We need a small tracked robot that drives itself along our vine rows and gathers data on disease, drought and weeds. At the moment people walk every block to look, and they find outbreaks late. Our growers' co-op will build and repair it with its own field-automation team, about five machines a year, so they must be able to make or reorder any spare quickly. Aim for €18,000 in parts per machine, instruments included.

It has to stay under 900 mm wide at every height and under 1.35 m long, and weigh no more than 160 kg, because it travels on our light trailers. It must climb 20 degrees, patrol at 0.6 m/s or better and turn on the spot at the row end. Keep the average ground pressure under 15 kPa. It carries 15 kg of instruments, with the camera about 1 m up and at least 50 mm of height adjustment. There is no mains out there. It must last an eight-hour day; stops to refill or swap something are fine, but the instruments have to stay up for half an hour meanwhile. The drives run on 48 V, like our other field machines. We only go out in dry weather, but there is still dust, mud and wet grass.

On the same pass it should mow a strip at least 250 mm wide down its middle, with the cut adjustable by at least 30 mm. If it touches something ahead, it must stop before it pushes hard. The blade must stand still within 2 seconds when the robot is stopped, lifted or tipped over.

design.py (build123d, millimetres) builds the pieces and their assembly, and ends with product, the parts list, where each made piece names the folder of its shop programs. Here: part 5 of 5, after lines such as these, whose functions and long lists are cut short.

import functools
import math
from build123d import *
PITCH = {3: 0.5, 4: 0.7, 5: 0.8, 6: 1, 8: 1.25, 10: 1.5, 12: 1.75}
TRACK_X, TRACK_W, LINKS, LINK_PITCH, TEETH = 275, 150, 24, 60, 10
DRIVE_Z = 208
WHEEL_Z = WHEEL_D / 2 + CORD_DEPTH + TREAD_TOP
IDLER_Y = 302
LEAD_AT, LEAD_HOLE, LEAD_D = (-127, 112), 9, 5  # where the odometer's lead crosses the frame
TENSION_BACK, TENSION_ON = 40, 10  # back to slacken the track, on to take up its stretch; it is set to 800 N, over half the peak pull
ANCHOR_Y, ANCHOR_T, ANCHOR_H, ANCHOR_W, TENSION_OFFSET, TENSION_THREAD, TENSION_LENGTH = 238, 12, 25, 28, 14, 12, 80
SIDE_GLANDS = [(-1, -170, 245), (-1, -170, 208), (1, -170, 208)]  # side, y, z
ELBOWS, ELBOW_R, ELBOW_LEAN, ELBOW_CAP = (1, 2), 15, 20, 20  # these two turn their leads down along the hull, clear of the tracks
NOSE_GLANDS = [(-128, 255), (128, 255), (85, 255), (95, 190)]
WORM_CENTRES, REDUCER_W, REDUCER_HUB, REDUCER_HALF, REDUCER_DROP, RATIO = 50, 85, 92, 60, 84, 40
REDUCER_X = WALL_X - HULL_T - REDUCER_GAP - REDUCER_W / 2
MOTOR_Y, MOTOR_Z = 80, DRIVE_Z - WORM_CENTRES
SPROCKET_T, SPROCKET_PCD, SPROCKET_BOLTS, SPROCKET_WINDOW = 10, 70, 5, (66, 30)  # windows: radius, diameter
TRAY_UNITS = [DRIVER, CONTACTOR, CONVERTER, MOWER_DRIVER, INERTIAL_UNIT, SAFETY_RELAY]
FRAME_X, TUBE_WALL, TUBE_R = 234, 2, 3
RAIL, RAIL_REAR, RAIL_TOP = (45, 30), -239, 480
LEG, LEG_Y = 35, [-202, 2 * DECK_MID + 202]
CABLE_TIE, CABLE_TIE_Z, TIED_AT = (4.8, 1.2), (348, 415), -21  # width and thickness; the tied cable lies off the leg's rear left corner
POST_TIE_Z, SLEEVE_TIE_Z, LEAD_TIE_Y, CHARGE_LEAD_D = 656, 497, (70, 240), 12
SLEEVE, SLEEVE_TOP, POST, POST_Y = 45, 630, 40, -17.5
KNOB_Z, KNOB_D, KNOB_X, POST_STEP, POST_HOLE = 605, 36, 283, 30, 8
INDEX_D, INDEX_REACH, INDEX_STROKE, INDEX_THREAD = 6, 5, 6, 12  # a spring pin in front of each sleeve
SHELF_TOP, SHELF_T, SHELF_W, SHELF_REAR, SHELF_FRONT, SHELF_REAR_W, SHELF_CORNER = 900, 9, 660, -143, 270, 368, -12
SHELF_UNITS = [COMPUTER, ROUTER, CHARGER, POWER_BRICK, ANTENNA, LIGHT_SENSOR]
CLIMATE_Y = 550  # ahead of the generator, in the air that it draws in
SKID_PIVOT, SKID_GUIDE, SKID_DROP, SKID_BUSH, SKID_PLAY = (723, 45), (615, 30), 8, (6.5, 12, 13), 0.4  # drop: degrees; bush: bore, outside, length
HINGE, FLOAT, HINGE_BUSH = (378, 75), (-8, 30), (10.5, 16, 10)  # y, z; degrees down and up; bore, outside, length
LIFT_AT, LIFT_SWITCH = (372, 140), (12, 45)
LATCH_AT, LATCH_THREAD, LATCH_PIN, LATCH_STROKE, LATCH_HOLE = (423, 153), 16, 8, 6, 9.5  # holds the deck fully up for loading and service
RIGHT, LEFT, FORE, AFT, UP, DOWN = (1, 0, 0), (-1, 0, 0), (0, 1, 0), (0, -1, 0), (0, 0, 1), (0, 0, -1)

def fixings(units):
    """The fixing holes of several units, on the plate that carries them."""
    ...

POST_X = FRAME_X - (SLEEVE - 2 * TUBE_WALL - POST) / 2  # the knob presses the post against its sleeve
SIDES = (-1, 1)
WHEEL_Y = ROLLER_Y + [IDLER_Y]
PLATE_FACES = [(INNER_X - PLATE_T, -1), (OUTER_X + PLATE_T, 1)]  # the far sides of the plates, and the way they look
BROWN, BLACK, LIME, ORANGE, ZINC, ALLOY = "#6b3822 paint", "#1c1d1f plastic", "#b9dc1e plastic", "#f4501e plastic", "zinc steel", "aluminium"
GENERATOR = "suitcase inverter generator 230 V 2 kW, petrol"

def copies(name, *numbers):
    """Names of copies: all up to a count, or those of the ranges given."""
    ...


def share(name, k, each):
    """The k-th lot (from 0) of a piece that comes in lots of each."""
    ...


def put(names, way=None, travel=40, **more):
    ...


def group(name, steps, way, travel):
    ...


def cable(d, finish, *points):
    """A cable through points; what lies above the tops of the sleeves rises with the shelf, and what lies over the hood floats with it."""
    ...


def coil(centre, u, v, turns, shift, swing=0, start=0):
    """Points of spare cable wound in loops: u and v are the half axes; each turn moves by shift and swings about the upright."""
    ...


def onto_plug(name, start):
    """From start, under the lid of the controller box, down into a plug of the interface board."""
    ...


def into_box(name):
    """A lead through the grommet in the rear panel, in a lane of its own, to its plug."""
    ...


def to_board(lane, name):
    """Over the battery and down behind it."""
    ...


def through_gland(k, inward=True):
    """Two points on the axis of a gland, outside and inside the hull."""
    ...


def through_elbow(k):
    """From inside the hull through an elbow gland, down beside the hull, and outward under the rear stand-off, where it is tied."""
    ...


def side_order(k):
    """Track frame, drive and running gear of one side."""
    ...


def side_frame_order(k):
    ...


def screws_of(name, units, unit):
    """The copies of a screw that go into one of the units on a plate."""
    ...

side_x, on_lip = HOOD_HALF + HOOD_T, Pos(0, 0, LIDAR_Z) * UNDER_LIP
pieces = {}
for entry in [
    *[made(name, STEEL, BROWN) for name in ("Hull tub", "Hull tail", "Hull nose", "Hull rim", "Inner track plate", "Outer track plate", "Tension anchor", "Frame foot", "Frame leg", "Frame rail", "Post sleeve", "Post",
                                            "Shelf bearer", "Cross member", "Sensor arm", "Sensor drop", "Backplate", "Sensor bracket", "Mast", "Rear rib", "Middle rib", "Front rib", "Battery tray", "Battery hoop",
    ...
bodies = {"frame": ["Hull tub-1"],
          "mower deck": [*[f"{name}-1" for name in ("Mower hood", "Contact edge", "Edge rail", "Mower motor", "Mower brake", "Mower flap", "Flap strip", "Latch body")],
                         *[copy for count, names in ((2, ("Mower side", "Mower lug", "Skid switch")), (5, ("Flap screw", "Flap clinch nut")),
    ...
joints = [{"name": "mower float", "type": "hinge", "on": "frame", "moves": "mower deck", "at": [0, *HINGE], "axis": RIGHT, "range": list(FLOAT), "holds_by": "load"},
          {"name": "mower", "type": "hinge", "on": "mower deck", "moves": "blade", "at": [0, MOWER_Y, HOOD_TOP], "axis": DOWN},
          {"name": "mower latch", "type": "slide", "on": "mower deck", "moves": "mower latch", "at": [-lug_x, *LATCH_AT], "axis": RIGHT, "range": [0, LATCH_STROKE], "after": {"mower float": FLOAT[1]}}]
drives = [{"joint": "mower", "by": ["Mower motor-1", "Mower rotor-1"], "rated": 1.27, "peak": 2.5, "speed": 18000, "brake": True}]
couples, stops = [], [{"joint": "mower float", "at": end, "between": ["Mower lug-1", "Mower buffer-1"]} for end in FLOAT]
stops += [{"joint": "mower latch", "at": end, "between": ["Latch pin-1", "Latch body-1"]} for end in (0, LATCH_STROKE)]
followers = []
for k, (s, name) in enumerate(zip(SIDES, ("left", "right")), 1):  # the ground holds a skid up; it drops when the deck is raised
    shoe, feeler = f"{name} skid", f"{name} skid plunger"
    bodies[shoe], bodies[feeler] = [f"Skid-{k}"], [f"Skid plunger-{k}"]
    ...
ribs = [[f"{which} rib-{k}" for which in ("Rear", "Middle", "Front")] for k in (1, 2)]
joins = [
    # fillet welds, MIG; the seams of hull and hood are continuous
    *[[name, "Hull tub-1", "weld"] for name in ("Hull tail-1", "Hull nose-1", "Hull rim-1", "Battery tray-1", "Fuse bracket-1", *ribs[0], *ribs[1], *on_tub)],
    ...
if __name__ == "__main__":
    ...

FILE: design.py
    for k, (s, name) in enumerate(zip(SIDES, ("left", "right"))):
        one, x = lambda piece: f"{piece}-{k + 1}", s * TRACK_X
        bodies[f"{name} sprocket"] = [*map(one, ("Drive shaft", "Worm wheel", "Seal sleeve", "Sprocket hub", "Sprocket", "Hub shim")), *share("Sprocket lock washer", k, SPROCKET_BOLTS), *share("Sprocket bolt", k, SPROCKET_BOLTS),
                                      *[copy for piece in ("Key", "End washer", "End lock washer", "End bolt", "Shaft bearing inner ring") for copy in share(piece, k, 2)], *(["Odometer magnet-1"] if s < 0 else [])]
        bodies[f"{name} rotor"] = [one("Drive rotor"), one("Worm")]
        bodies[f"{name} tensioner"] = [one("Idler axle"), *share("Slide block", k, 2), *share("Idler bolt", k, 2), *share("Wheel bearing inner ring", 5 * k + 4, 2), *share("Wheel shim", 5 * k + 4, 2)]
        joints += [{"name": f"{name} track", "type": "hinge", "on": "frame", "moves": f"{name} sprocket", "at": [x, 0, DRIVE_Z], "axis": LEFT},
                   {"name": f"{name} motor", "type": "hinge", "on": "frame", "moves": f"{name} rotor", "at": [s * REDUCER_X, MOTOR_Y, MOTOR_Z], "axis": FORE}]
        couples.append({"follows": f"{name} motor", "drive": f"{name} track", "ratio": RATIO, "between": [one("Worm"), one("Worm wheel")], "unit": True})
        # 2.4 Nm x 40 x 0.7 gives 700 N at the track; the driver's current limit sets the peak.
        drives.append({"joint": f"{name} track", "by": [one("Drive motor"), one("Drive rotor")], "rated": 67, "peak": 130, "speed": 450, "brake": True})
        turns = 360 / PITCH[TENSION_THREAD]
        screws = [f"{name} {which} tension screw" for which in ("inner", "outer")]
        joints.append({"name": f"{name} tension", "type": "slide", "on": "frame", "moves": f"{name} tensioner", "at": [x, IDLER_Y, WHEEL_Z], "axis": FORE, "range": [-TENSION_BACK, TENSION_ON],
                       "after": {screw: -TENSION_BACK * turns for screw in screws}, "holds_by": [f"Slide block-{2 * k + 2}", f"Tension screw-{2 * k + 2}"]})
        stops += [{"joint": f"{name} tension", "at": end, "between": [one("Idler axle"), one("Outer track plate")]} for end in (-TENSION_BACK, TENSION_ON)]
        for j, (screw, (face, out)) in enumerate(zip(screws, PLATE_FACES)):
            bodies[screw] = [f"Tension screw-{2 * k + j + 1}"]
            joints.append({"name": screw, "type": "screw", "pitch": PITCH[TENSION_THREAD], "on": "frame", "moves": screw, "at": [s * (face + out * TENSION_OFFSET), ANCHOR_Y, WHEEL_Z], "axis": FORE,
                           "range": [-TENSION_BACK * turns, TENSION_ON * turns], "after": {f"{name} tension": TENSION_ON}})
            joins += [[f"Tension anchor-{2 * k + j + 1}", one(("Inner track plate", "Outer track plate")[j]), "weld"], [f"Shaft bearing outer ring-{2 * k + j + 1}", f"Bearing housing-{2 * k + j + 1}", "press"]]
        for j, y in enumerate(WHEEL_Y):
            w, body = 5 * k + j, f"{name} idler" if y == IDLER_Y else f"{name} roller {j + 1}"
            bodies[body] = [f"Wheel-{w + 1}", *share("Wheel bearing outer ring", w, 2), *share("Tolerance ring", w, 2)]
            joints.append({"name": body, "type": "hinge", "on": f"{name} tensioner" if y == IDLER_Y else "frame", "moves": body, "at": [x, y, WHEEL_Z], "axis": LEFT})
            couples.append({"follows": body, "drive": f"{name} track", "between": [f"Wheel-{w + 1}", one("Sprocket")], "belt": one("Track")})
            for spring, race in zip(share("Tolerance ring", w, 2), share("Wheel bearing outer ring", w, 2)):
                joins += [[spring, f"Wheel-{w + 1}", "press"], [race, spring, "press"]]
        joins += [[f"Shaft bearing inner ring-{2 * k + 1}", one("Drive shaft"), "press"], [one("Shaft seal"), f"Bearing housing-{2 * k + 1}", "press"],
                  [one("Post sleeve"), one("Frame rail"), "weld"], [one("Weld nut"), one("Post sleeve"), "weld"], [one("Index weld nut"), one("Post sleeve"), "weld"],
                  [one("Shelf bearer"), one("Post"), "weld"], ["Cross member-1", one("Shelf bearer"), "weld"]]
        for leg_name, foot_name in zip(share("Frame leg", k, 2), share("Frame foot", k, 2)):
            joins += [[leg_name, one("Frame rail"), "weld"], [foot_name, leg_name, "weld"]]

    # With both knobs eased by a turn the shelf is raised by hand, and the index pins click into the holes of the posts at 0, 30 and 60; they hold it while the knobs are tightened.
    # With the pins parked it is lowered, or, with its cables unplugged, it lifts off and frees the generator.
    on_posts = [f"{name}-1" for name in ("Backplate", "Breaker box", "Breaker", "Breaker frame", "Breaker flap", "Shelf", "Cross member", "Sensor arm", "Sensor drop", "Sensor bracket", "Lidar", "Mast", "Camera head", "Mast bolt",
                                         "Mast nut", "Stereo camera", "Computer", "White plug", "Blue plug", "Power plug", "Router", "Short aerial", "Satellite receiver", "Satellite antenna", "Charger", "Power supply",
                                         "Light sensor", "Climate sensor", "Climate screw", "Radar", "Post tie")]
    for count, names in ((2, ("Post", "Shelf bearer", "Lidar screw", "Radar screw", "Camera screw", "Camera clip", "Clip screw", "Black plug")), (3, ("Router aerial",)),
                         (4, ("Backplate clinch nut", "Breaker screw", "Shelf screw", "Shelf nut")), (len(fixings(SHELF_UNITS)), ("Instrument washer", "Instrument screw"))):
        on_posts += [copy for name in names for copy in copies(name, count)]
    bodies["shelf"] = on_posts + ["Earth stud-2", "Earth lug-2", "Earth nut-2"]
    eased = {}
    for k, (s, name) in enumerate(zip(SIDES, ("left", "right")), 1):
        knob_joint, pin_joint = f"{name} knob", f"{name} index pin"
        bodies[knob_joint], bodies[pin_joint] = [f"Knob-{k}"], [f"Index pin-{k}"]
        eased.update({knob_joint: -360, pin_joint: INDEX_STROKE})
        joints += [{"name": knob_joint, "type": "screw", "pitch": PITCH[8], "on": "frame", "moves": knob_joint, "at": [s * KNOB_X, POST_Y, KNOB_Z], "axis": (-s, 0, 0), "range": [-8 * 360, 0], "comes_out": True},
                   {"name": pin_joint, "type": "slide", "on": "frame", "moves": pin_joint, "at": [s * FRAME_X, POST_Y + SLEEVE / 2, KNOB_Z], "axis": FORE, "range": [0, INDEX_STROKE]}]
        stops += [{"joint": knob_joint, "at": 0, "between": [f"Knob-{k}", f"Post-{k}"]}, *[{"joint": pin_joint, "at": end, "between": [f"Index pin-{k}", f"Index body-{k}"]} for end in (0, INDEX_STROKE)]]
    joints.append({"name": "shelf height", "type": "slide", "on": "frame", "moves": "shelf", "at": [0, POST_Y, RAIL_TOP], "axis": UP, "range": [0, SLEEVE_TOP - RAIL_TOP], "comes_out": True,
                   "after": eased, "holds_by": ["Knob-1", "Post-1"]})
    stops.append({"joint": "shelf height", "at": 0, "between": ["Post-1", "Frame rail-1"]})

    (left_frame, left_drive, left_gear), (right_frame, right_drive, right_gear) = side_order(0), side_order(1)
    tray_units = zip(("Motor driver-1", "Contactor-1", "Converter-1", "Mower driver-1", "Inertial unit-1", "Safety relay-1"), TRAY_UNITS)
    generator_parts = [f"{name}-1" for name, piece in pieces.items() if piece.get("bought") == GENERATOR] + copies("Generator foot", range(2, 5))
    gland_ways = [(s, 0, 0) for s, _, _ in SIDE_GLANDS] + [FORE] * (len(NOSE_GLANDS) + 1)
    straight = iter(copies("Gland", len(gland_ways)))
    gland_names = [(f"Elbow gland-{ELBOWS.index(k) + 1}" if k in ELBOWS else next(straight), f"Gland nut-{k + 1}") for k in range(len(gland_ways) - 1)] + [("Charge gland-1", "Charge gland nut-1")]
    both = lambda name, each=1, travel=40, out=1: [put(share(name, k, each), (s * out, 0, 0), travel) for k, s in enumerate(SIDES)]
    order = [
        put("Hull tub-1"), put(ribs[0], RIGHT), put(ribs[1], LEFT), *both("Tray lug", 2, out=-1), *both("Housing weld nut", 4, out=-1), *both("Buffer weld nut", out=-1), *both("Torque pad"), put("Fuse bracket-1", UP, 220),
        *group("battery bay", [put("Battery hoop-1"), put(copies("Hoop clinch nut", 2), FORE, 10), put("Battery tray-1", DOWN), put(copies("Heat shield", 2), FORE)], AFT, 180),
        *group("tail", [put("Hull tail-1"), put(copies("Panel clinch nut", 4), FORE, 10)], AFT, 80), put("Hull nose-1", FORE, 60), *both("Mower mount"),
        *group("rim", [put("Hull rim-1"), put(copies("Rim clinch nut", 8), DOWN, 10)], UP, 40),
        put(copies("Battery pad", 2), path=[[0, -30, 0], [0, 0, 140]]),
        *[step for (name, nut_name), way in zip(gland_names, gland_ways) for step in (put(name, way, 15), put(nut_name, path=[*([[-22 * way[0], 0, 0], [0, 80, 0]] if way[0] else [[0, -45, 0]]), [0, 0, 130]]))],
        put("Tilt switch-1", FORE), put(copies("Tilt switch screw", 2), path=[[0, -50, 0], [0, 0, 60]]),
        put("Fan-1", path=[[0, -40, 0], [0, 0, 220]]), put("Fan outlet-1", FORE), put(copies("Fan screw", 4), FORE, 25),
        put(["Main fuse-1", "Charge fuse-1"], UP, 180), put(copies("Fuse screw", 4), FORE, 15),
        *left_frame, *right_frame, *left_drive, *right_drive, *left_gear, *right_gear, *[put(f"Air inlet-{k}", path=[[50 * s, 0, 0], [0, 0, 100]]) for k, s in enumerate(SIDES, 1)],
        *group("tray", [put("Equipment tray-1"), *[step for name, unit in tray_units for step in (put(name, UP), put(screws_of("Equipment screw", TRAY_UNITS, unit), DOWN, 15))]], UP, 90),
        put(copies("Tray screw", 4), UP, 80),
        put("Track-1", in_place="wound"), put("Track-2", in_place="wound"), put("Odometer magnet-1", LEFT, 20),
        *group("odometer", [put("Odometer bridge-1"), put("Odometer-1", LEFT), put("Odometer nut-1", RIGHT)], LEFT, 50), put(copies("Bridge screw", 2), LEFT, 15),
        put("Battery-1", AFT, 200), put(copies("Battery screw", 2), AFT, 60), put(["Battery plug-1", "Charge plug-1"], AFT, 70),
        put("Panel gasket-1", AFT), put(copies("Gasket spacer", range(9, 13)), AFT, 10),
        *group("panel", [
            put("Rear panel-1"), put(copies("Box clinch nut", 4) + copies("Board standoff", 4), FORE, 12),
            put("Stop button-1", AFT, 20), put("Stop contacts-1", FORE, 20), put("Main switch-1", AFT, 30), put(copies("Push button", 2), AFT, 30), put(copies("Button nut", 2), FORE, 30),
            put(["Small grommet-1", "Large grommet-1"], AFT, 10), put("Meter hood-1", AFT), put(copies("Hood screw", 2), FORE, 15), put("Voltmeter-1", UP, 20), put("Box gasket-1", AFT), put("Interface board-1", AFT), put(copies("Board screw", 4), AFT, 10),
            put("Controller box-1", AFT), put(copies("Box screw", 4), AFT), put("Plug grommet-1", UP, 10)], AFT, 60),
        put(copies("Panel sealing washer", 4), AFT, 15), put(copies("Panel screw", 4), AFT, 15), put(["Remote aerial-1", "Board plug-1"], UP, 18),
        put("Deck gasket-1", UP), put(copies("Gasket spacer", 8), UP, 10),
        *group("deck", [put("Deck-1"), put("Earth stud-1", DOWN, 20), put("Earth lug-1", UP, 15), put("Earth nut-1", UP, 15),
                        *side_frame_order(0), *side_frame_order(1), put(copies("Foot washer", 8), UP, 10), put(copies("Foot bolt", 8), UP, 30), put(copies("Foot nut", 8), DOWN, 18)], UP, 60),
        put(copies("Deck screw", 8), UP, 25),
        put(generator_parts, UP, 400), put("Generator strap-1", in_place="tied"), put("Mains plug-1", FORE, 20),
        *group("shelf frame", [
            put("Cross member-1"), *both("Shelf bearer"), put(copies("Post", 2), DOWN), put("Sensor arm-1", FORE), put("Mast-1", UP), put("Sensor drop-1", DOWN), put("Sensor bracket-1", DOWN),
            *group("backplate", [put("Backplate-1"), put(copies("Backplate clinch nut", 4), FORE, 10), put("Earth stud-2", AFT, 20)], AFT, 40), put("Earth lug-2", FORE, 20), put("Earth nut-2", FORE, 20)], UP, 170),
        *both("Knob", travel=20), *[put([f"Index body-{k}", f"Index pin-{k}"], FORE, 25) for k in (1, 2)],
        put(["Breaker box-1", "Breaker-1", "Breaker frame-1", "Breaker flap-1"], AFT), put(copies("Breaker screw", 4), AFT, 60),
        *group("shelf", [
            put("Shelf-1"), put(copies("Shelf nut", 4), UP, 15),
            put(["Router-1", *copies("Router aerial", 3), "Short aerial-1"], UP), put(["Computer-1", "Charger-1", "Power supply-1", "Satellite antenna-1", "Light sensor-1"], UP, 160),
            *[put(copies(name, len(fixings(SHELF_UNITS))), DOWN, 25) for name in ("Instrument washer", "Instrument screw")], put("Satellite receiver-1", UP),
            put(["Blue plug-1", "White plug-1", "Power plug-1", *copies("Black plug", 2)], AFT, 20)], UP, 80),
        put(copies("Shelf screw", 4), DOWN, 55),
        *group("camera", [put("Camera head-1"), put("Stereo camera-1", UP), put(copies("Camera screw", 2), AFT, 25), put(copies("Camera clip", 2), UP), put(copies("Clip screw", 2), UP, 20)], UP, 40),
        put("Mast bolt-1", LEFT, 50), put("Mast nut-1", RIGHT, 15), put("Lidar-1", FORE, 160), put(copies("Lidar screw", 2), DOWN, 15), put("Climate sensor-1", DOWN), put("Climate screw-1", UP, 20),
        put("Radar-1", DOWN), put(copies("Radar screw", 2), on_lip.z_axis.direction, 15),
        put("Lift switch-1", RIGHT, 50), put("Lift switch nut-1", path=[[-45, 0, 0], [0, 30, 0]]),
        *group("mower", [
            put("Mower hood-1"), put(copies("Flap clinch nut", 5), FORE, 10), *both("Mower side"), *both("Side clinch nut", 2, 10, -1), put(copies("Mower lug", 2), AFT, 60),
            put("Mower flap-1", AFT), put("Flap strip-1", AFT), put(copies("Flap screw", 5), AFT, 15),
            *both("Skid bolt", 2, 35, -1), *both("Skid bush", 2, 30), *both("Skid"), *both("Skid washer", 2, 20), *both("Skid nut", 2, 20),
            *[put([f"Skid switch-{k}", f"Skid plunger-{k}"], (s, 0, 0)) for k, s in enumerate(SIDES, 1)], *both("Skid switch screw", 2, 30),
            put(["Contact edge-1", "Edge rail-1"], FORE), put(copies("Edge screw", 4), AFT, 15), put(["Latch body-1", "Latch pin-1"], LEFT, 20),
            put(["Mower motor-1", "Mower rotor-1", "Mower brake-1"], UP, 70), put(copies("Mower motor screw", 4), DOWN, 15),
            put("Blade hub-1", DOWN, 60), put("Blade spacer-1", DOWN, 50), put("Blade-1", DOWN, 70), put("Blade spacer-2", DOWN, 30), put("Hub washer-1", DOWN, 10),
            put(copies("Blade lock washer", 3), DOWN, 10), put([*copies("Blade bolt", 2), "Hub bolt-1"], DOWN, 60)], FORE, 120),
        *both("Hinge bush", travel=15), *both("Hinge washer", travel=10), *both("Hinge bolt", travel=36), *both("Hinge nut", travel=20, out=-1),
        *[put(f"{name}-{k}", (s, 0, 0), 15) for name, first in (("Hinge bush", 3), ("Mower buffer", 1), ("Hinge washer", 3)) for k, s in enumerate(SIDES, first)], *both("Buffer bolt", travel=31),
        put([*copies("Cable tie", 2), *copies("Rail tie", 2), *copies("Lead tie", 2), "Sleeve tie-1", "Post tie-1"], in_place="tied"),
    ]

    # Rails. The battery's 10 mm2 leads and the earth wires are single cores; every other cable holds all cores of its circuit
    #   230 V, 8 A    generator (neutral bonded to its earth) -> plug -> orange cord -> 10 A, 30 mA breaker -> charger
    #   earth         generator -> stud in the deck; breaker box -> stud in the backplate of the left post
    #   54.6 V, 30 A  charger -> 2 x 6 mm2, tied along the left rail -> nose gland -> 40 A charge fuse -> charge plug -> the pack's own charge port, which has no way to the drives but through the pack
    #   48 V, 60 A    battery (enabled by the main switch) -> plug -> 80 A fuse -> contactor -> motor driver and mower driver, all in 10 mm2
    #   0 V           battery -> plug -> the motor driver's minus terminal -> mower driver, converter, and in 2.5 mm2 the fuse block's minus bar, where the leads of the 10 A and 1 A taps return
    #   48 V, 8 A     10 A tap -> 2 x 1 mm2 up the left post -> power supply
    #   19 V, 18 A    power supply -> barrel plug -> computer, whose USB ports feed camera and satellite receiver; router, which feeds the radar, and lidar. They all run on when the generator stops
    #   12 V, 7 A     5 A tap -> converter -> fan, safety relay, interface board, and from the board the inertial unit and, through a resettable fuse, odometer, lift, tilt and skid switches
    #   48 V, 0.01 A  1 A tap -> voltmeter
    #   5 V           the router's USB ports -> climate and light sensors
    # Loads. Mowing with the tracks at a third of their rating takes the 30 A that the charger gives. The drivers limit their draw to 35 + 35 + 15 A, so that the pack never gives over 95 A
    #   track motors (20 A, 40 A peak each) and their encoders: the two channels of the motor driver, commanded by the board over RS-485
    #   mower motor (10 A, 20 A peak): mower driver, on the same bus; its enable input lies across the blade brake's coil
    #   contactor coil (0.5 A), track brakes (0.9 A each) and blade brake (0.6 A): low-side switches Q1 to Q4 of the board, with 18 V clamps, so that the brakes fall in within 0.03 s
    #   safety relay: its first group of contacts feeds contactor coil, track brakes and the drivers' enable; its second the blade brake and the drivers' forward enable
    #     stop button (two channels) or the board's watchdog, which opens and stays open when the controller hangs or obeys the remote's stop: both groups drop until the reset button is pressed
    #     contact edge (two channels) or the board's CARRIED gone: both groups drop; after 2 s the first returns, so that the robot can back off but neither go ahead nor mow; the second waits until the cause is gone
    #   tilt switch, then the two skid switches side by side: GROUND, while a skid carries the deck. It drives Q5, in series with Q4, so that a mower off the ground brakes its blade at any angle of its float
    #   lift switch: on while the deck hangs on its lower stop or is latched up. CARRIED is this or GROUND; with neither, something else has lifted the hood, and the tracks stop too
    #   start button, odometer, inertial unit, remote receiver: inputs of the board; the blue cable joins it to the computer
    RED, DARK, GREY, EARTH, WHITE = "#c8201c plastic", "#161616 rubber", "#a9abad plastic", "#8fbf26 plastic", "white plastic"
    lead_x = RAIL[0] / 2 + CHARGE_LEAD_D / 2 - FRAME_X
    cables = [
        # traction power
        cable(7, RED, (13, -203, 203), (13, -200, 226), (13, -172, 243), (13, -95, 243), (15, -64, 228), (16, -55, 205), (16, -53, 187)),
        cable(7, RED, (16, -53, 143), (27, -53, 152), (32, -53, 180), (30, -45, 222), (30, -16, 265), (52, 25, 282), (92, 85, 282), (110, 115, 281), (113, 135, 278)),
        cable(7, RED, (87, 135, 278), (84, 105, 276), (62, 80, 274), (36, 68, 262), (13, 82, 251), (8.5, 102, 250)),
        cable(7, DARK, (-13, -203, 203), (-13, -200, 226), (-13, -172, 243), (-12, -90, 252), (-18, 0, 266), (-20, 60, 256), (-20, 102, 250)),
        cable(4, DARK, (-20, 102, 250), (-13, 86, 246), (-7, 55, 244), (-6, 22, 238), (-2, 0, 224), (10, -15, 213), (14, -20, 200)),
        cable(7, ORANGE, (-71.5, 195, 205), (-45, 190, 205), (-18, 155, 199), (-14, 62, 196), (-20, 36, 222), (-32, 62, 248), (-48, 102, 250)),
        cable(7, ORANGE, (71.5, 195, 205), (45, 190, 205), (18, 155, 199), (14, 62, 196), (18, 36, 222), (27, 62, 246), (37, 102, 250)),
        # encoders and brakes
        cable(4, GREY, (-78.5, 278, 186), (-50, 272, 184), (-20, 230, 184), (-6, 120, 184), (-6, 55, 186), (-10, 24, 222), (-28, 58, 238), (-62, 80, 240), (-76, 102, 250)),
        cable(4, GREY, (78.5, 278, 186), (50, 272, 184), (20, 230, 184), (4, 120, 178), (2, 50, 180), (-2, 16, 220), (-24, 56, 230), (-86, 76, 232), (-105, 102, 250)),
        cable(3, DARK, (-77.5, 242, 201), (-50, 238, 203), (-12, 205, 208), (-3, 120, 208), (2, 20, 210), (12, -25, 258), *to_board(24, "left brake")),
        cable(3, DARK, (77.5, 242, 201), (50, 238, 203), (12, 205, 208), (5, 120, 208), (8, 20, 210), (18, -25, 258), *to_board(30, "right brake")),
        # contactor coil, converter, fan, bus and sensors in the hull
        cable(3, DARK, (100, 110, 245), (98, 90, 248), (90, 70, 272), (82, 30, 277), *to_board(80, "contactor")),
        cable(4, RED, (6, -20, 200), (2, -20, 222), (-22, -14, 250), (-34, 14, 278), (-50, 100, 285), (-56, 220, 284), (-67, 242, 274), (-71, 248, 246)),
        cable(4, DARK, (-84, 248, 246), (-82, 244, 272), (-72, 218, 284), (-38, 112, 285), (-26, 92, 272), (-22, 102, 256)),
        cable(4, RED, (-98, 248, 246), (-96, 244, 272), (-84, 215, 284), (10, 100, 286), (36, 0, 284), *to_board(36, "supply")),
        cable(3, RED, (-111, 248, 246), (-112, 246, 264), (-104, 270, 272), (-80, 325, 266), (-66, 341, 245), (-55, 340, 220)),
        cable(3, GREY, (61, 150, 262), (68, 135, 262), (68, 95, 264), (52, 62, 288), (42, 0, 290), *to_board(42, "drivers")),
        cable(3, GREY, (95, 265.5, 235), (100, 252, 240), (128, 240, 262), (134, 150, 282), (104, 60, 290), (85, 0, 283), *to_board(85, "inertial unit")),
        cable(3, GREY, (0, 253, 245), (2, 249, 270), (20, 222, 279), (55, 200, 281), (69, 185, 268), (61, 175, 255)),
        cable(4, DARK, (-30, 370, 268), (-45, 372, 268), (-90, 392, 264), (-116, 408, 257), *through_gland(3), (-134, 330, 268), (-138, 280, 284), (-120, 150, 290), (0, 60, 291), (74, -10, 290), *to_board(74, "ground")),
        # safety relay: its 12 V and 0 V from the converter, stop button, reset button, contact edge, the drivers' enable, and the board
        cable(4, RED, (-98, 248, 246), (-97, 250, 261), (-86, 262, 274), (-55, 272, 277), (40, 274, 278), (84, 262, 280), (103, 240, 276), (106, 227, 262), (106, 225, 249)),
        cable(4, RED, (-102, -205, 142), (-93, -205, 150), (-90, -203, 185), (-88, -199, 218), (-80, -170, 228), (-62, -100, 262), (-56, -40, 280), (-30, 50, 284), (50, 140, 290), (80, 178, 275), (82, 185, 249)),
        cable(2, GREY, (-73, -217, 140), (-76, -207, 144), (-84, -204, 160), (-84, -203, 185), (-83, -199, 218), (-75, -170, 228), (-57, -100, 262), (-51, -40, 280), (-25, 50, 284), (55, 138, 290), (88, 176, 275), (90, 185, 249)),
        cable(4, DARK, (150, 752, 110), (150, 748, 123), (150, 735, 131), (148, 712, 124), (145, 675, 117), (140, 620, 117), (132, 545, 117), (128, 515, 120), (112, 475, 150), (92, 440, 225), (86, 410, 252), *through_gland(5), (84, 320, 264), (84, 260, 268), (86, 232, 262), (86, 225, 249)),
        cable(3, GREY, (74, 205, 249), (73, 205, 260), (67, 208, 264), (61, 212, 260)),
        cable(4, RED, (125, 185, 249), (128, 175, 264), (133, 150, 272), (132, 100, 272), (110, 40, 276), (66, -20, 277), *to_board(62, "safety")),
        # mower
        cable(7, RED, (87, 135, 278), (82, 160, 285), (60, 205, 289), (28, 230, 287), (20, 250, 270), (20, 254, 245)),
        cable(7, DARK, (-20, 102, 256), (-16, 94, 270), (-14, 112, 281), (-18, 222, 283), (-20, 249, 270), (-20, 254, 245)),
        cable(7, ORANGE, (40, 300, 240), (62, 302, 250), (100, 310, 254), (123, 328, 255), *through_gland(4, False), (122, 420, 262), (80, 460, 262), (25, 470, 215), (0, 515, 192)),
        cable(4, DARK, (30, 370, 268), (42, 373, 266), (52, 388, 256), (36, 410, 242), (-30, 420, 232), (-90, 440, 205), (-116, 475, 150), (-128, 515, 120), (-134, 545, 117), (-144, 610, 118), (-155, 655, 131), (-174, 672, 141),
              (-184, 678, 132), (-186, 678, 120)),
        cable(4, DARK, (-186, 680, 120), (-183, 682, 135), (-171, 687, 143), (-130, 688, 124), *[(x, 688, 117) for x in (-90, -60, 60, 90)], (130, 688, 130), (171, 684, 144), (184, 679, 135), (186, 678, 120)),
        cable(3, DARK, (8, 520, 202), (8, 514, 212), (4, 515, 226), (0, 526, 229)),
        cable(3, DARK, (40, 275, 240), (52, 268, 250), (50, 240, 279), (40, 110, 280), (44, 60, 275), (48, -10, 274), *to_board(48, "blade brake")),
        cable(4, DARK, (110, *LIFT_AT), (92, 374, 142), (80, 390, 155), (86, 406, 178), (94, 402, 189), *through_gland(6), (88, 325, 196), (66, 308, 204), (30, 280, 208), (18, 215, 214), (11, 120, 214), (13, 20, 214), (38, -25, 272),
              *to_board(54, "lift")),
        # rear panel; the receiver's red lead lies along the top of the box
        cable(2, GREY, (-73, -217, 202), (-70, -208, 205), (-58, -212, 208), (-28, -222, 200), (35, -222, 192), *into_box("start")),
        cable(3, DARK, (134, -257, 211), *onto_plug("receiver", (132, -257, 201))),
        cable(2, RED, (130, -252, 221), (120, -243, 220.2), (74, -242.5, 220.2), (26, -243, 220.2), (17, -244, 223.5), (14, -244, 221), (14, -244, 216), (14, -248, 211), *onto_plug("receiver", (14, -256, 208))),
        cable(3, DARK, (-117, -215, 197), (-112, -206, 194), (-98, -209, 176), (-70, -205, 156), (-40, -203, 155), (-22, -203, 162)),
        cable(2, RED, (-39, -251, 187.5), (-39, -247, 182), (-39, -238, 181), (-39, -228, 181), (-35, -214, 186), (-30, -205, 212), (-26, -185, 226), (0, -110, 226), (4, -50, 222), (8, -36, 212), (10, -34, 200)),
        # grey leads beside the tracks: the odometer's on the left
        cable(5, "#d9d9d6 plastic", (-369, -12, 203), (-368, -60, 190), (-366, -125, 160), (-360, -140, 128), (-345, -130, 114), *[(-x, *LEAD_AT) for x in (330, 310, 240, 224)], (-216, -127.5, 114), (-208, -129.5, 121.5), (-200, -131.3, 129),
              *through_elbow(1)[::-1], (-128, -171, 213), (-116, -176, 228), (-60, -184, 240), (10, -214, 226), (60, -214, 205), *into_box("odometer")),
        cable(5, GREY, (138, -145, 150), (133, -156, 162), (123, -169, 184), (127, -170, 200), *through_elbow(2), (204, -132, 130), (216, -136, 127), (226, -138, 126)),
        # the charger's lead: down past the generator's shoulder and once round the left sleeve
        cable(CHARGE_LEAD_D, DARK, (-60, -14, 915), (-66, -50, 908), (-92, -125, 908), (-104, -160, 893), (-110, -156, 855), (-119, -112, 802), (-130, -94, 748), (-172, -88, 722), (-195, -78, 680), (-199, -52, 648),
              (-199, -20, 610), (-208, 10, 588), (-236, 16, 576), (-263, 4, 564), (-266, -25, 548), (-258, -47, 533), (-235, -50, 518), (-208, -45, 506), (-199, -15, 492), (-202, 25, 472),
              *[(lead_x, y + d, RAIL_TOP - RAIL[1] / 2) for y in LEAD_TIE_Y for d in (-8, 8)], (-204, 300, 448), (-204, 345, 395), (-200, 392, 330), (-180, 412, 280), (-140, 436, 225), (-114, 420, 193), *through_gland(7),
              (-112, 322, 184), (-126, 300, 150), (-122, 265, 110), (-90, 215, 102), (-60, 100, 102), (-46, -10, 103), (-28, -46, 112), (-16, -53, 143)),
        cable(9, DARK, (-16, -53, 187), (-18, -56, 208), (-24, -72, 228), (-40, -120, 236), (-50, -178, 228), (-52, -200, 214), (-52, -201, 197)),
        # 48 V to the shelf
        cable(6, DARK, (22, -22, 200), (18, -26, 226), (-4, -50, 266), (-50, -110, 272), (-105, -160, 252), *through_gland(0, False), (-190, -178, 247), (-192, -205, 254), (-160, -240, 272), (-150, -272, 284), (-165, -284, 298), (-190, -272, 307),
              (-221, -250, 318), (-247, -232, 328), *[(TIED_AT - FRAME_X, TIED_AT + LEG_Y[0], z + d) for z in CABLE_TIE_Z for d in (-4, 4)],
              (-264, -216, 438), (-276, -180, 456), (-286, -120, 470), (-278, -62, 488), (-240, -50, 488), (-212, -60, 494), (-194, -66, 530), (-187, -54, 600),
              (-184, -56, 720), (-182, -74, 850), (-182, -78, 900), (-176, -50, 922), (-150, -10, 922), (-140, 20, 918)),
        # mains
        cable(9, ORANGE, (-50, 446, 602), (-58, 478, 602), (-112, 495, 602), (-186, 435, 615), (-203, 300, 660), (-196, 150, 730), (-195, 40, 738), (-198, -10, 695), (-204, -50, 668), (-216, -76, 640), (-233, -72, 662), (-233.5, -66.5, 701)),
        cable(8, DARK, (-191.5, -70, 835), (-172, -74, 850), (-168, -78, 895), (-160, -84, 922), *coil((-80, -72, 946), (-40, -88, -24), (52, -22, 0), 3.6, (7, 3, 7), start=-50), (-36, -44, 932), (-20, -14, 924)),
        # earth: from the generator to the deck, and from the breaker box to the post
        cable(4, EARTH, (-110, 404, 400), (-116, 422, 390), (-150, 422, 345), (-178, 404, 312), (-185, 382, 301.5)),
        cable(4, EARTH, (-191.5, -56, 770), (-180, -52, 772), (-181, -36, 783), (-197, -36, 791)),
        # on the shelf
        cable(7, DARK, (-110, 170, 920), (-104, 190, 932), (-70, 192, 952), (-10, 160, 954), *coil((-85, 95, 972), (98, 0, 0), (0, -72, 0), 4.25, (-4, 0, 7), 9), (-30, -10, 1004), (60, -50, 1008), (125, -58, 1004), (152, -45, 1002), (157, -25, 1002)),
        cable(4, DARK, (-160, 60, 918), (-168, 56, 922), (-177, 54, 922), (-185, 50, 918)),
        cable(4, DARK, (0, 284, 1006), (0, 255, 1008), (-30, 215, 1045), (-85, 215, 1040), (-98, 190, 1005), (-50, 90, 1008), (5, 10, 995), (60, -40, 982), (125, -54, 983), (152, -43, 984), (157, -25, 984)),
        cable(5, DARK, (-188, 20, 914), (-179, 8, 918), (-176, -20, 945), *coil((-150, -30, 975), (42, 10, -8), (-8, 38, 14), 2, (6, 0, 6), start=180), (-150, -62, 985), (-20, -40, 985), (70, -30, 962), (100, -10, 958), (104, 13, 951)),
        cable(3, DARK, (-278, 171, 908), (-280, 155, 918), (-286, 130, 942), (-288, 90, 942), (-288, 60, 939)),
        cable(4, DARK, (-265.5, 30, 939), (-230, 32, 944), (-170, 14, 956), (-20, -22, 952), (30, -48, 950), (60, -44, 950), (65, -25, 950)),
        cable(3, RED, (-160, 130, 918), (-174, 128, 932), (-195, 140, 968), (-232, 150, 950), (-240, 190, 945), (-325, 240, 925), (-310, 262, 935), (-215, 270, 955), (-165, 284, 945), (-135, 294, 895), (-90, 370, 820), (-62, 450, 765), (-50, 463, 760)),
        cable(4, DARK, (0, CLIMATE_Y, 680), (-12, 548, 664), (-50, 525, 680), (-74, 465, 748), (-104, 372, 822), (-148, 296, 895), (-190, 280, 918), (-215, 235, 914), (-222, 170, 912), (-225, 137, 914)),
        cable(4, DARK, (-45, 605, 719), (-60, 596, 717), (-76, 555, 720), (-84, 468, 750), (-112, 374, 822), (-156, 298, 893), (-196, 286, 916), (-222, 238, 912), (-234, 172, 912), (-240, 137, 914)),
        cable(4, DARK, (-192, 218, 910), (-203, 208, 910), (-206, 180, 912), (-208, 137, 914)),
        cable(5, WHITE, (185, -25, 1010), (190, -52, 1002), (212, -95, 955), (226, -124, 905), *coil((236, -92, 822), (0, -8, 52), (58, 0, 0), 6, (0, 0, 0), 14, 45), (250, -70, 858), (210, -56, 864), (190, -20, 862), (150, 200, 856), (75, 390, 800), (62, 450, 765), (50, 463, 760)),
        cable(4, WHITE, (-188, 2, 914), (-172, -4, 930), (-110, -14, 960), (-20, -24, 962), (4, -32, 950), (20, -40, 922), (50, -46, 903), (113, -72, 902.5), (170, -93, 902.5), (205, -118, 902.5), (226, -134, 896), (244, -112, 870), (252, -98, 850)),
        # between its two ties the blue cable hangs in a bight inside the right sleeve, with slack for the whole height of the shelf
        cable(4, "#2b8be6 plastic", (211, -37, 993), (214, -60, 986), (228, -97, 945), (236, -120, 900), (238, -100, 830), (238, -54, 740), *[(POST_X, POST_Y - POST / 2 - 2.2, POST_TIE_Z + d) for d in (6, -6)], (223, -46, 626), (210, -42, 606),
              (206, -15, 584), (206, 40, 560), (206, 84, 542), (206, 97, 520), (206, 80, 500), (206, 25, 502), (206, -22, 520), (210, -42, 524), (222, -47, 515),
              *[(FRAME_X - d, POST_Y - SLEEVE / 2 - 2.2, SLEEVE_TIE_Z + d) for d in (4, -2)], (232, -58, 484), (222, -100, 483), (208, -116, 480), (202, -128, 455), (178, -160, 362),
              (132, -170, 312), (70, -190, 304), (16, -222, 305), (0, -258, 310), (-1, -277, 302), (-1, -276, 285), (-1, -260, 273), (-1, -253, 259)),
        # ties round the coils; a long one that holds the leads to the shelf, and the tail of another at its right corner
        *[cable(2, WHITE, *coil(centre, u, v, 1, (0, 0, 0))) for centre, u, v in (((-58, -2, 962), (12, 16, 0), (0, 0, 22)), ((-122, -150, 926), (14, 8, 0), (0, 0, 20)), ((-135, 30, 978), (0, 20, 0), (0, 0, 22)),
                                                                                 ((252, -96, 858), (0, 30, 0), (12, 0, 12)))],
        cable(3, DARK, (98, -130, 901.5), (101, -70, 906), (104, -46, 925), (104, -58, 985), (104, -60, 1010), (104, -48, 1012), (104, -44, 985)),
        cable(3, DARK, (322, 30, 945), (332, 22, 930), (334, 4, 890), (335, 0, 835)),
    ]
    product = {
        "name": "Tracked vineyard monitoring robot",
        "yearly": 5,
        "pieces": pieces, "bodies": bodies, "joins": joins, "joints": joints, "stops": stops, "couples": couples, "followers": followers, "drives": drives, "cables": cables, "order": order,
        "tools": [{"on": "Shelf-1", "at": [0, 100, SHELF_TOP], "payload_kg": 15}],
        "carries": [{"on": ["Shelf-1"], "newtons": 150}],
        "rolls": {"along": FORE, "wheels": [["left roller 2", "Wheel-2"], ["right roller 2", "Wheel-7"]], "driven_by": "left roller 2"},
        "show": [{"move": {"mower": 720}, "seconds": 0.6},
                 {"move": {"left track": 180, "right track": 180, "mower": 2160, "mower float": 5}, "seconds": 1, "steady": True},
                 {"move": {"left track": 360, "right track": 360, "mower": 3600, "mower float": 0}, "seconds": 1, "steady": True},
                 {"move": {"left track": 405, "right track": 405, "mower": 3960}, "seconds": 0.5},
                 {"move": {"left track": 225, "right track": 225}, "seconds": 0.8},
                 {"move": {"mower float": FLOAT[1]}, "seconds": 0.8},
                 {"move": {"left skid": SKID_DROP, "right skid": SKID_DROP, "mower latch": LATCH_STROKE}, "seconds": 0.3},
                 {"move": {"left track": 720, "right track": 720}, "seconds": 1.6}],
        "spec": {"size": [None, 1200, None], "grams": 122000, "volts": 48,
                 "loads": [{"joint": "left track", "newton_metres": 130}, {"on": "Wheel-2", "newtons": 1500, "way": UP}]},  # a stalled track; the whole weight on one roller
    }
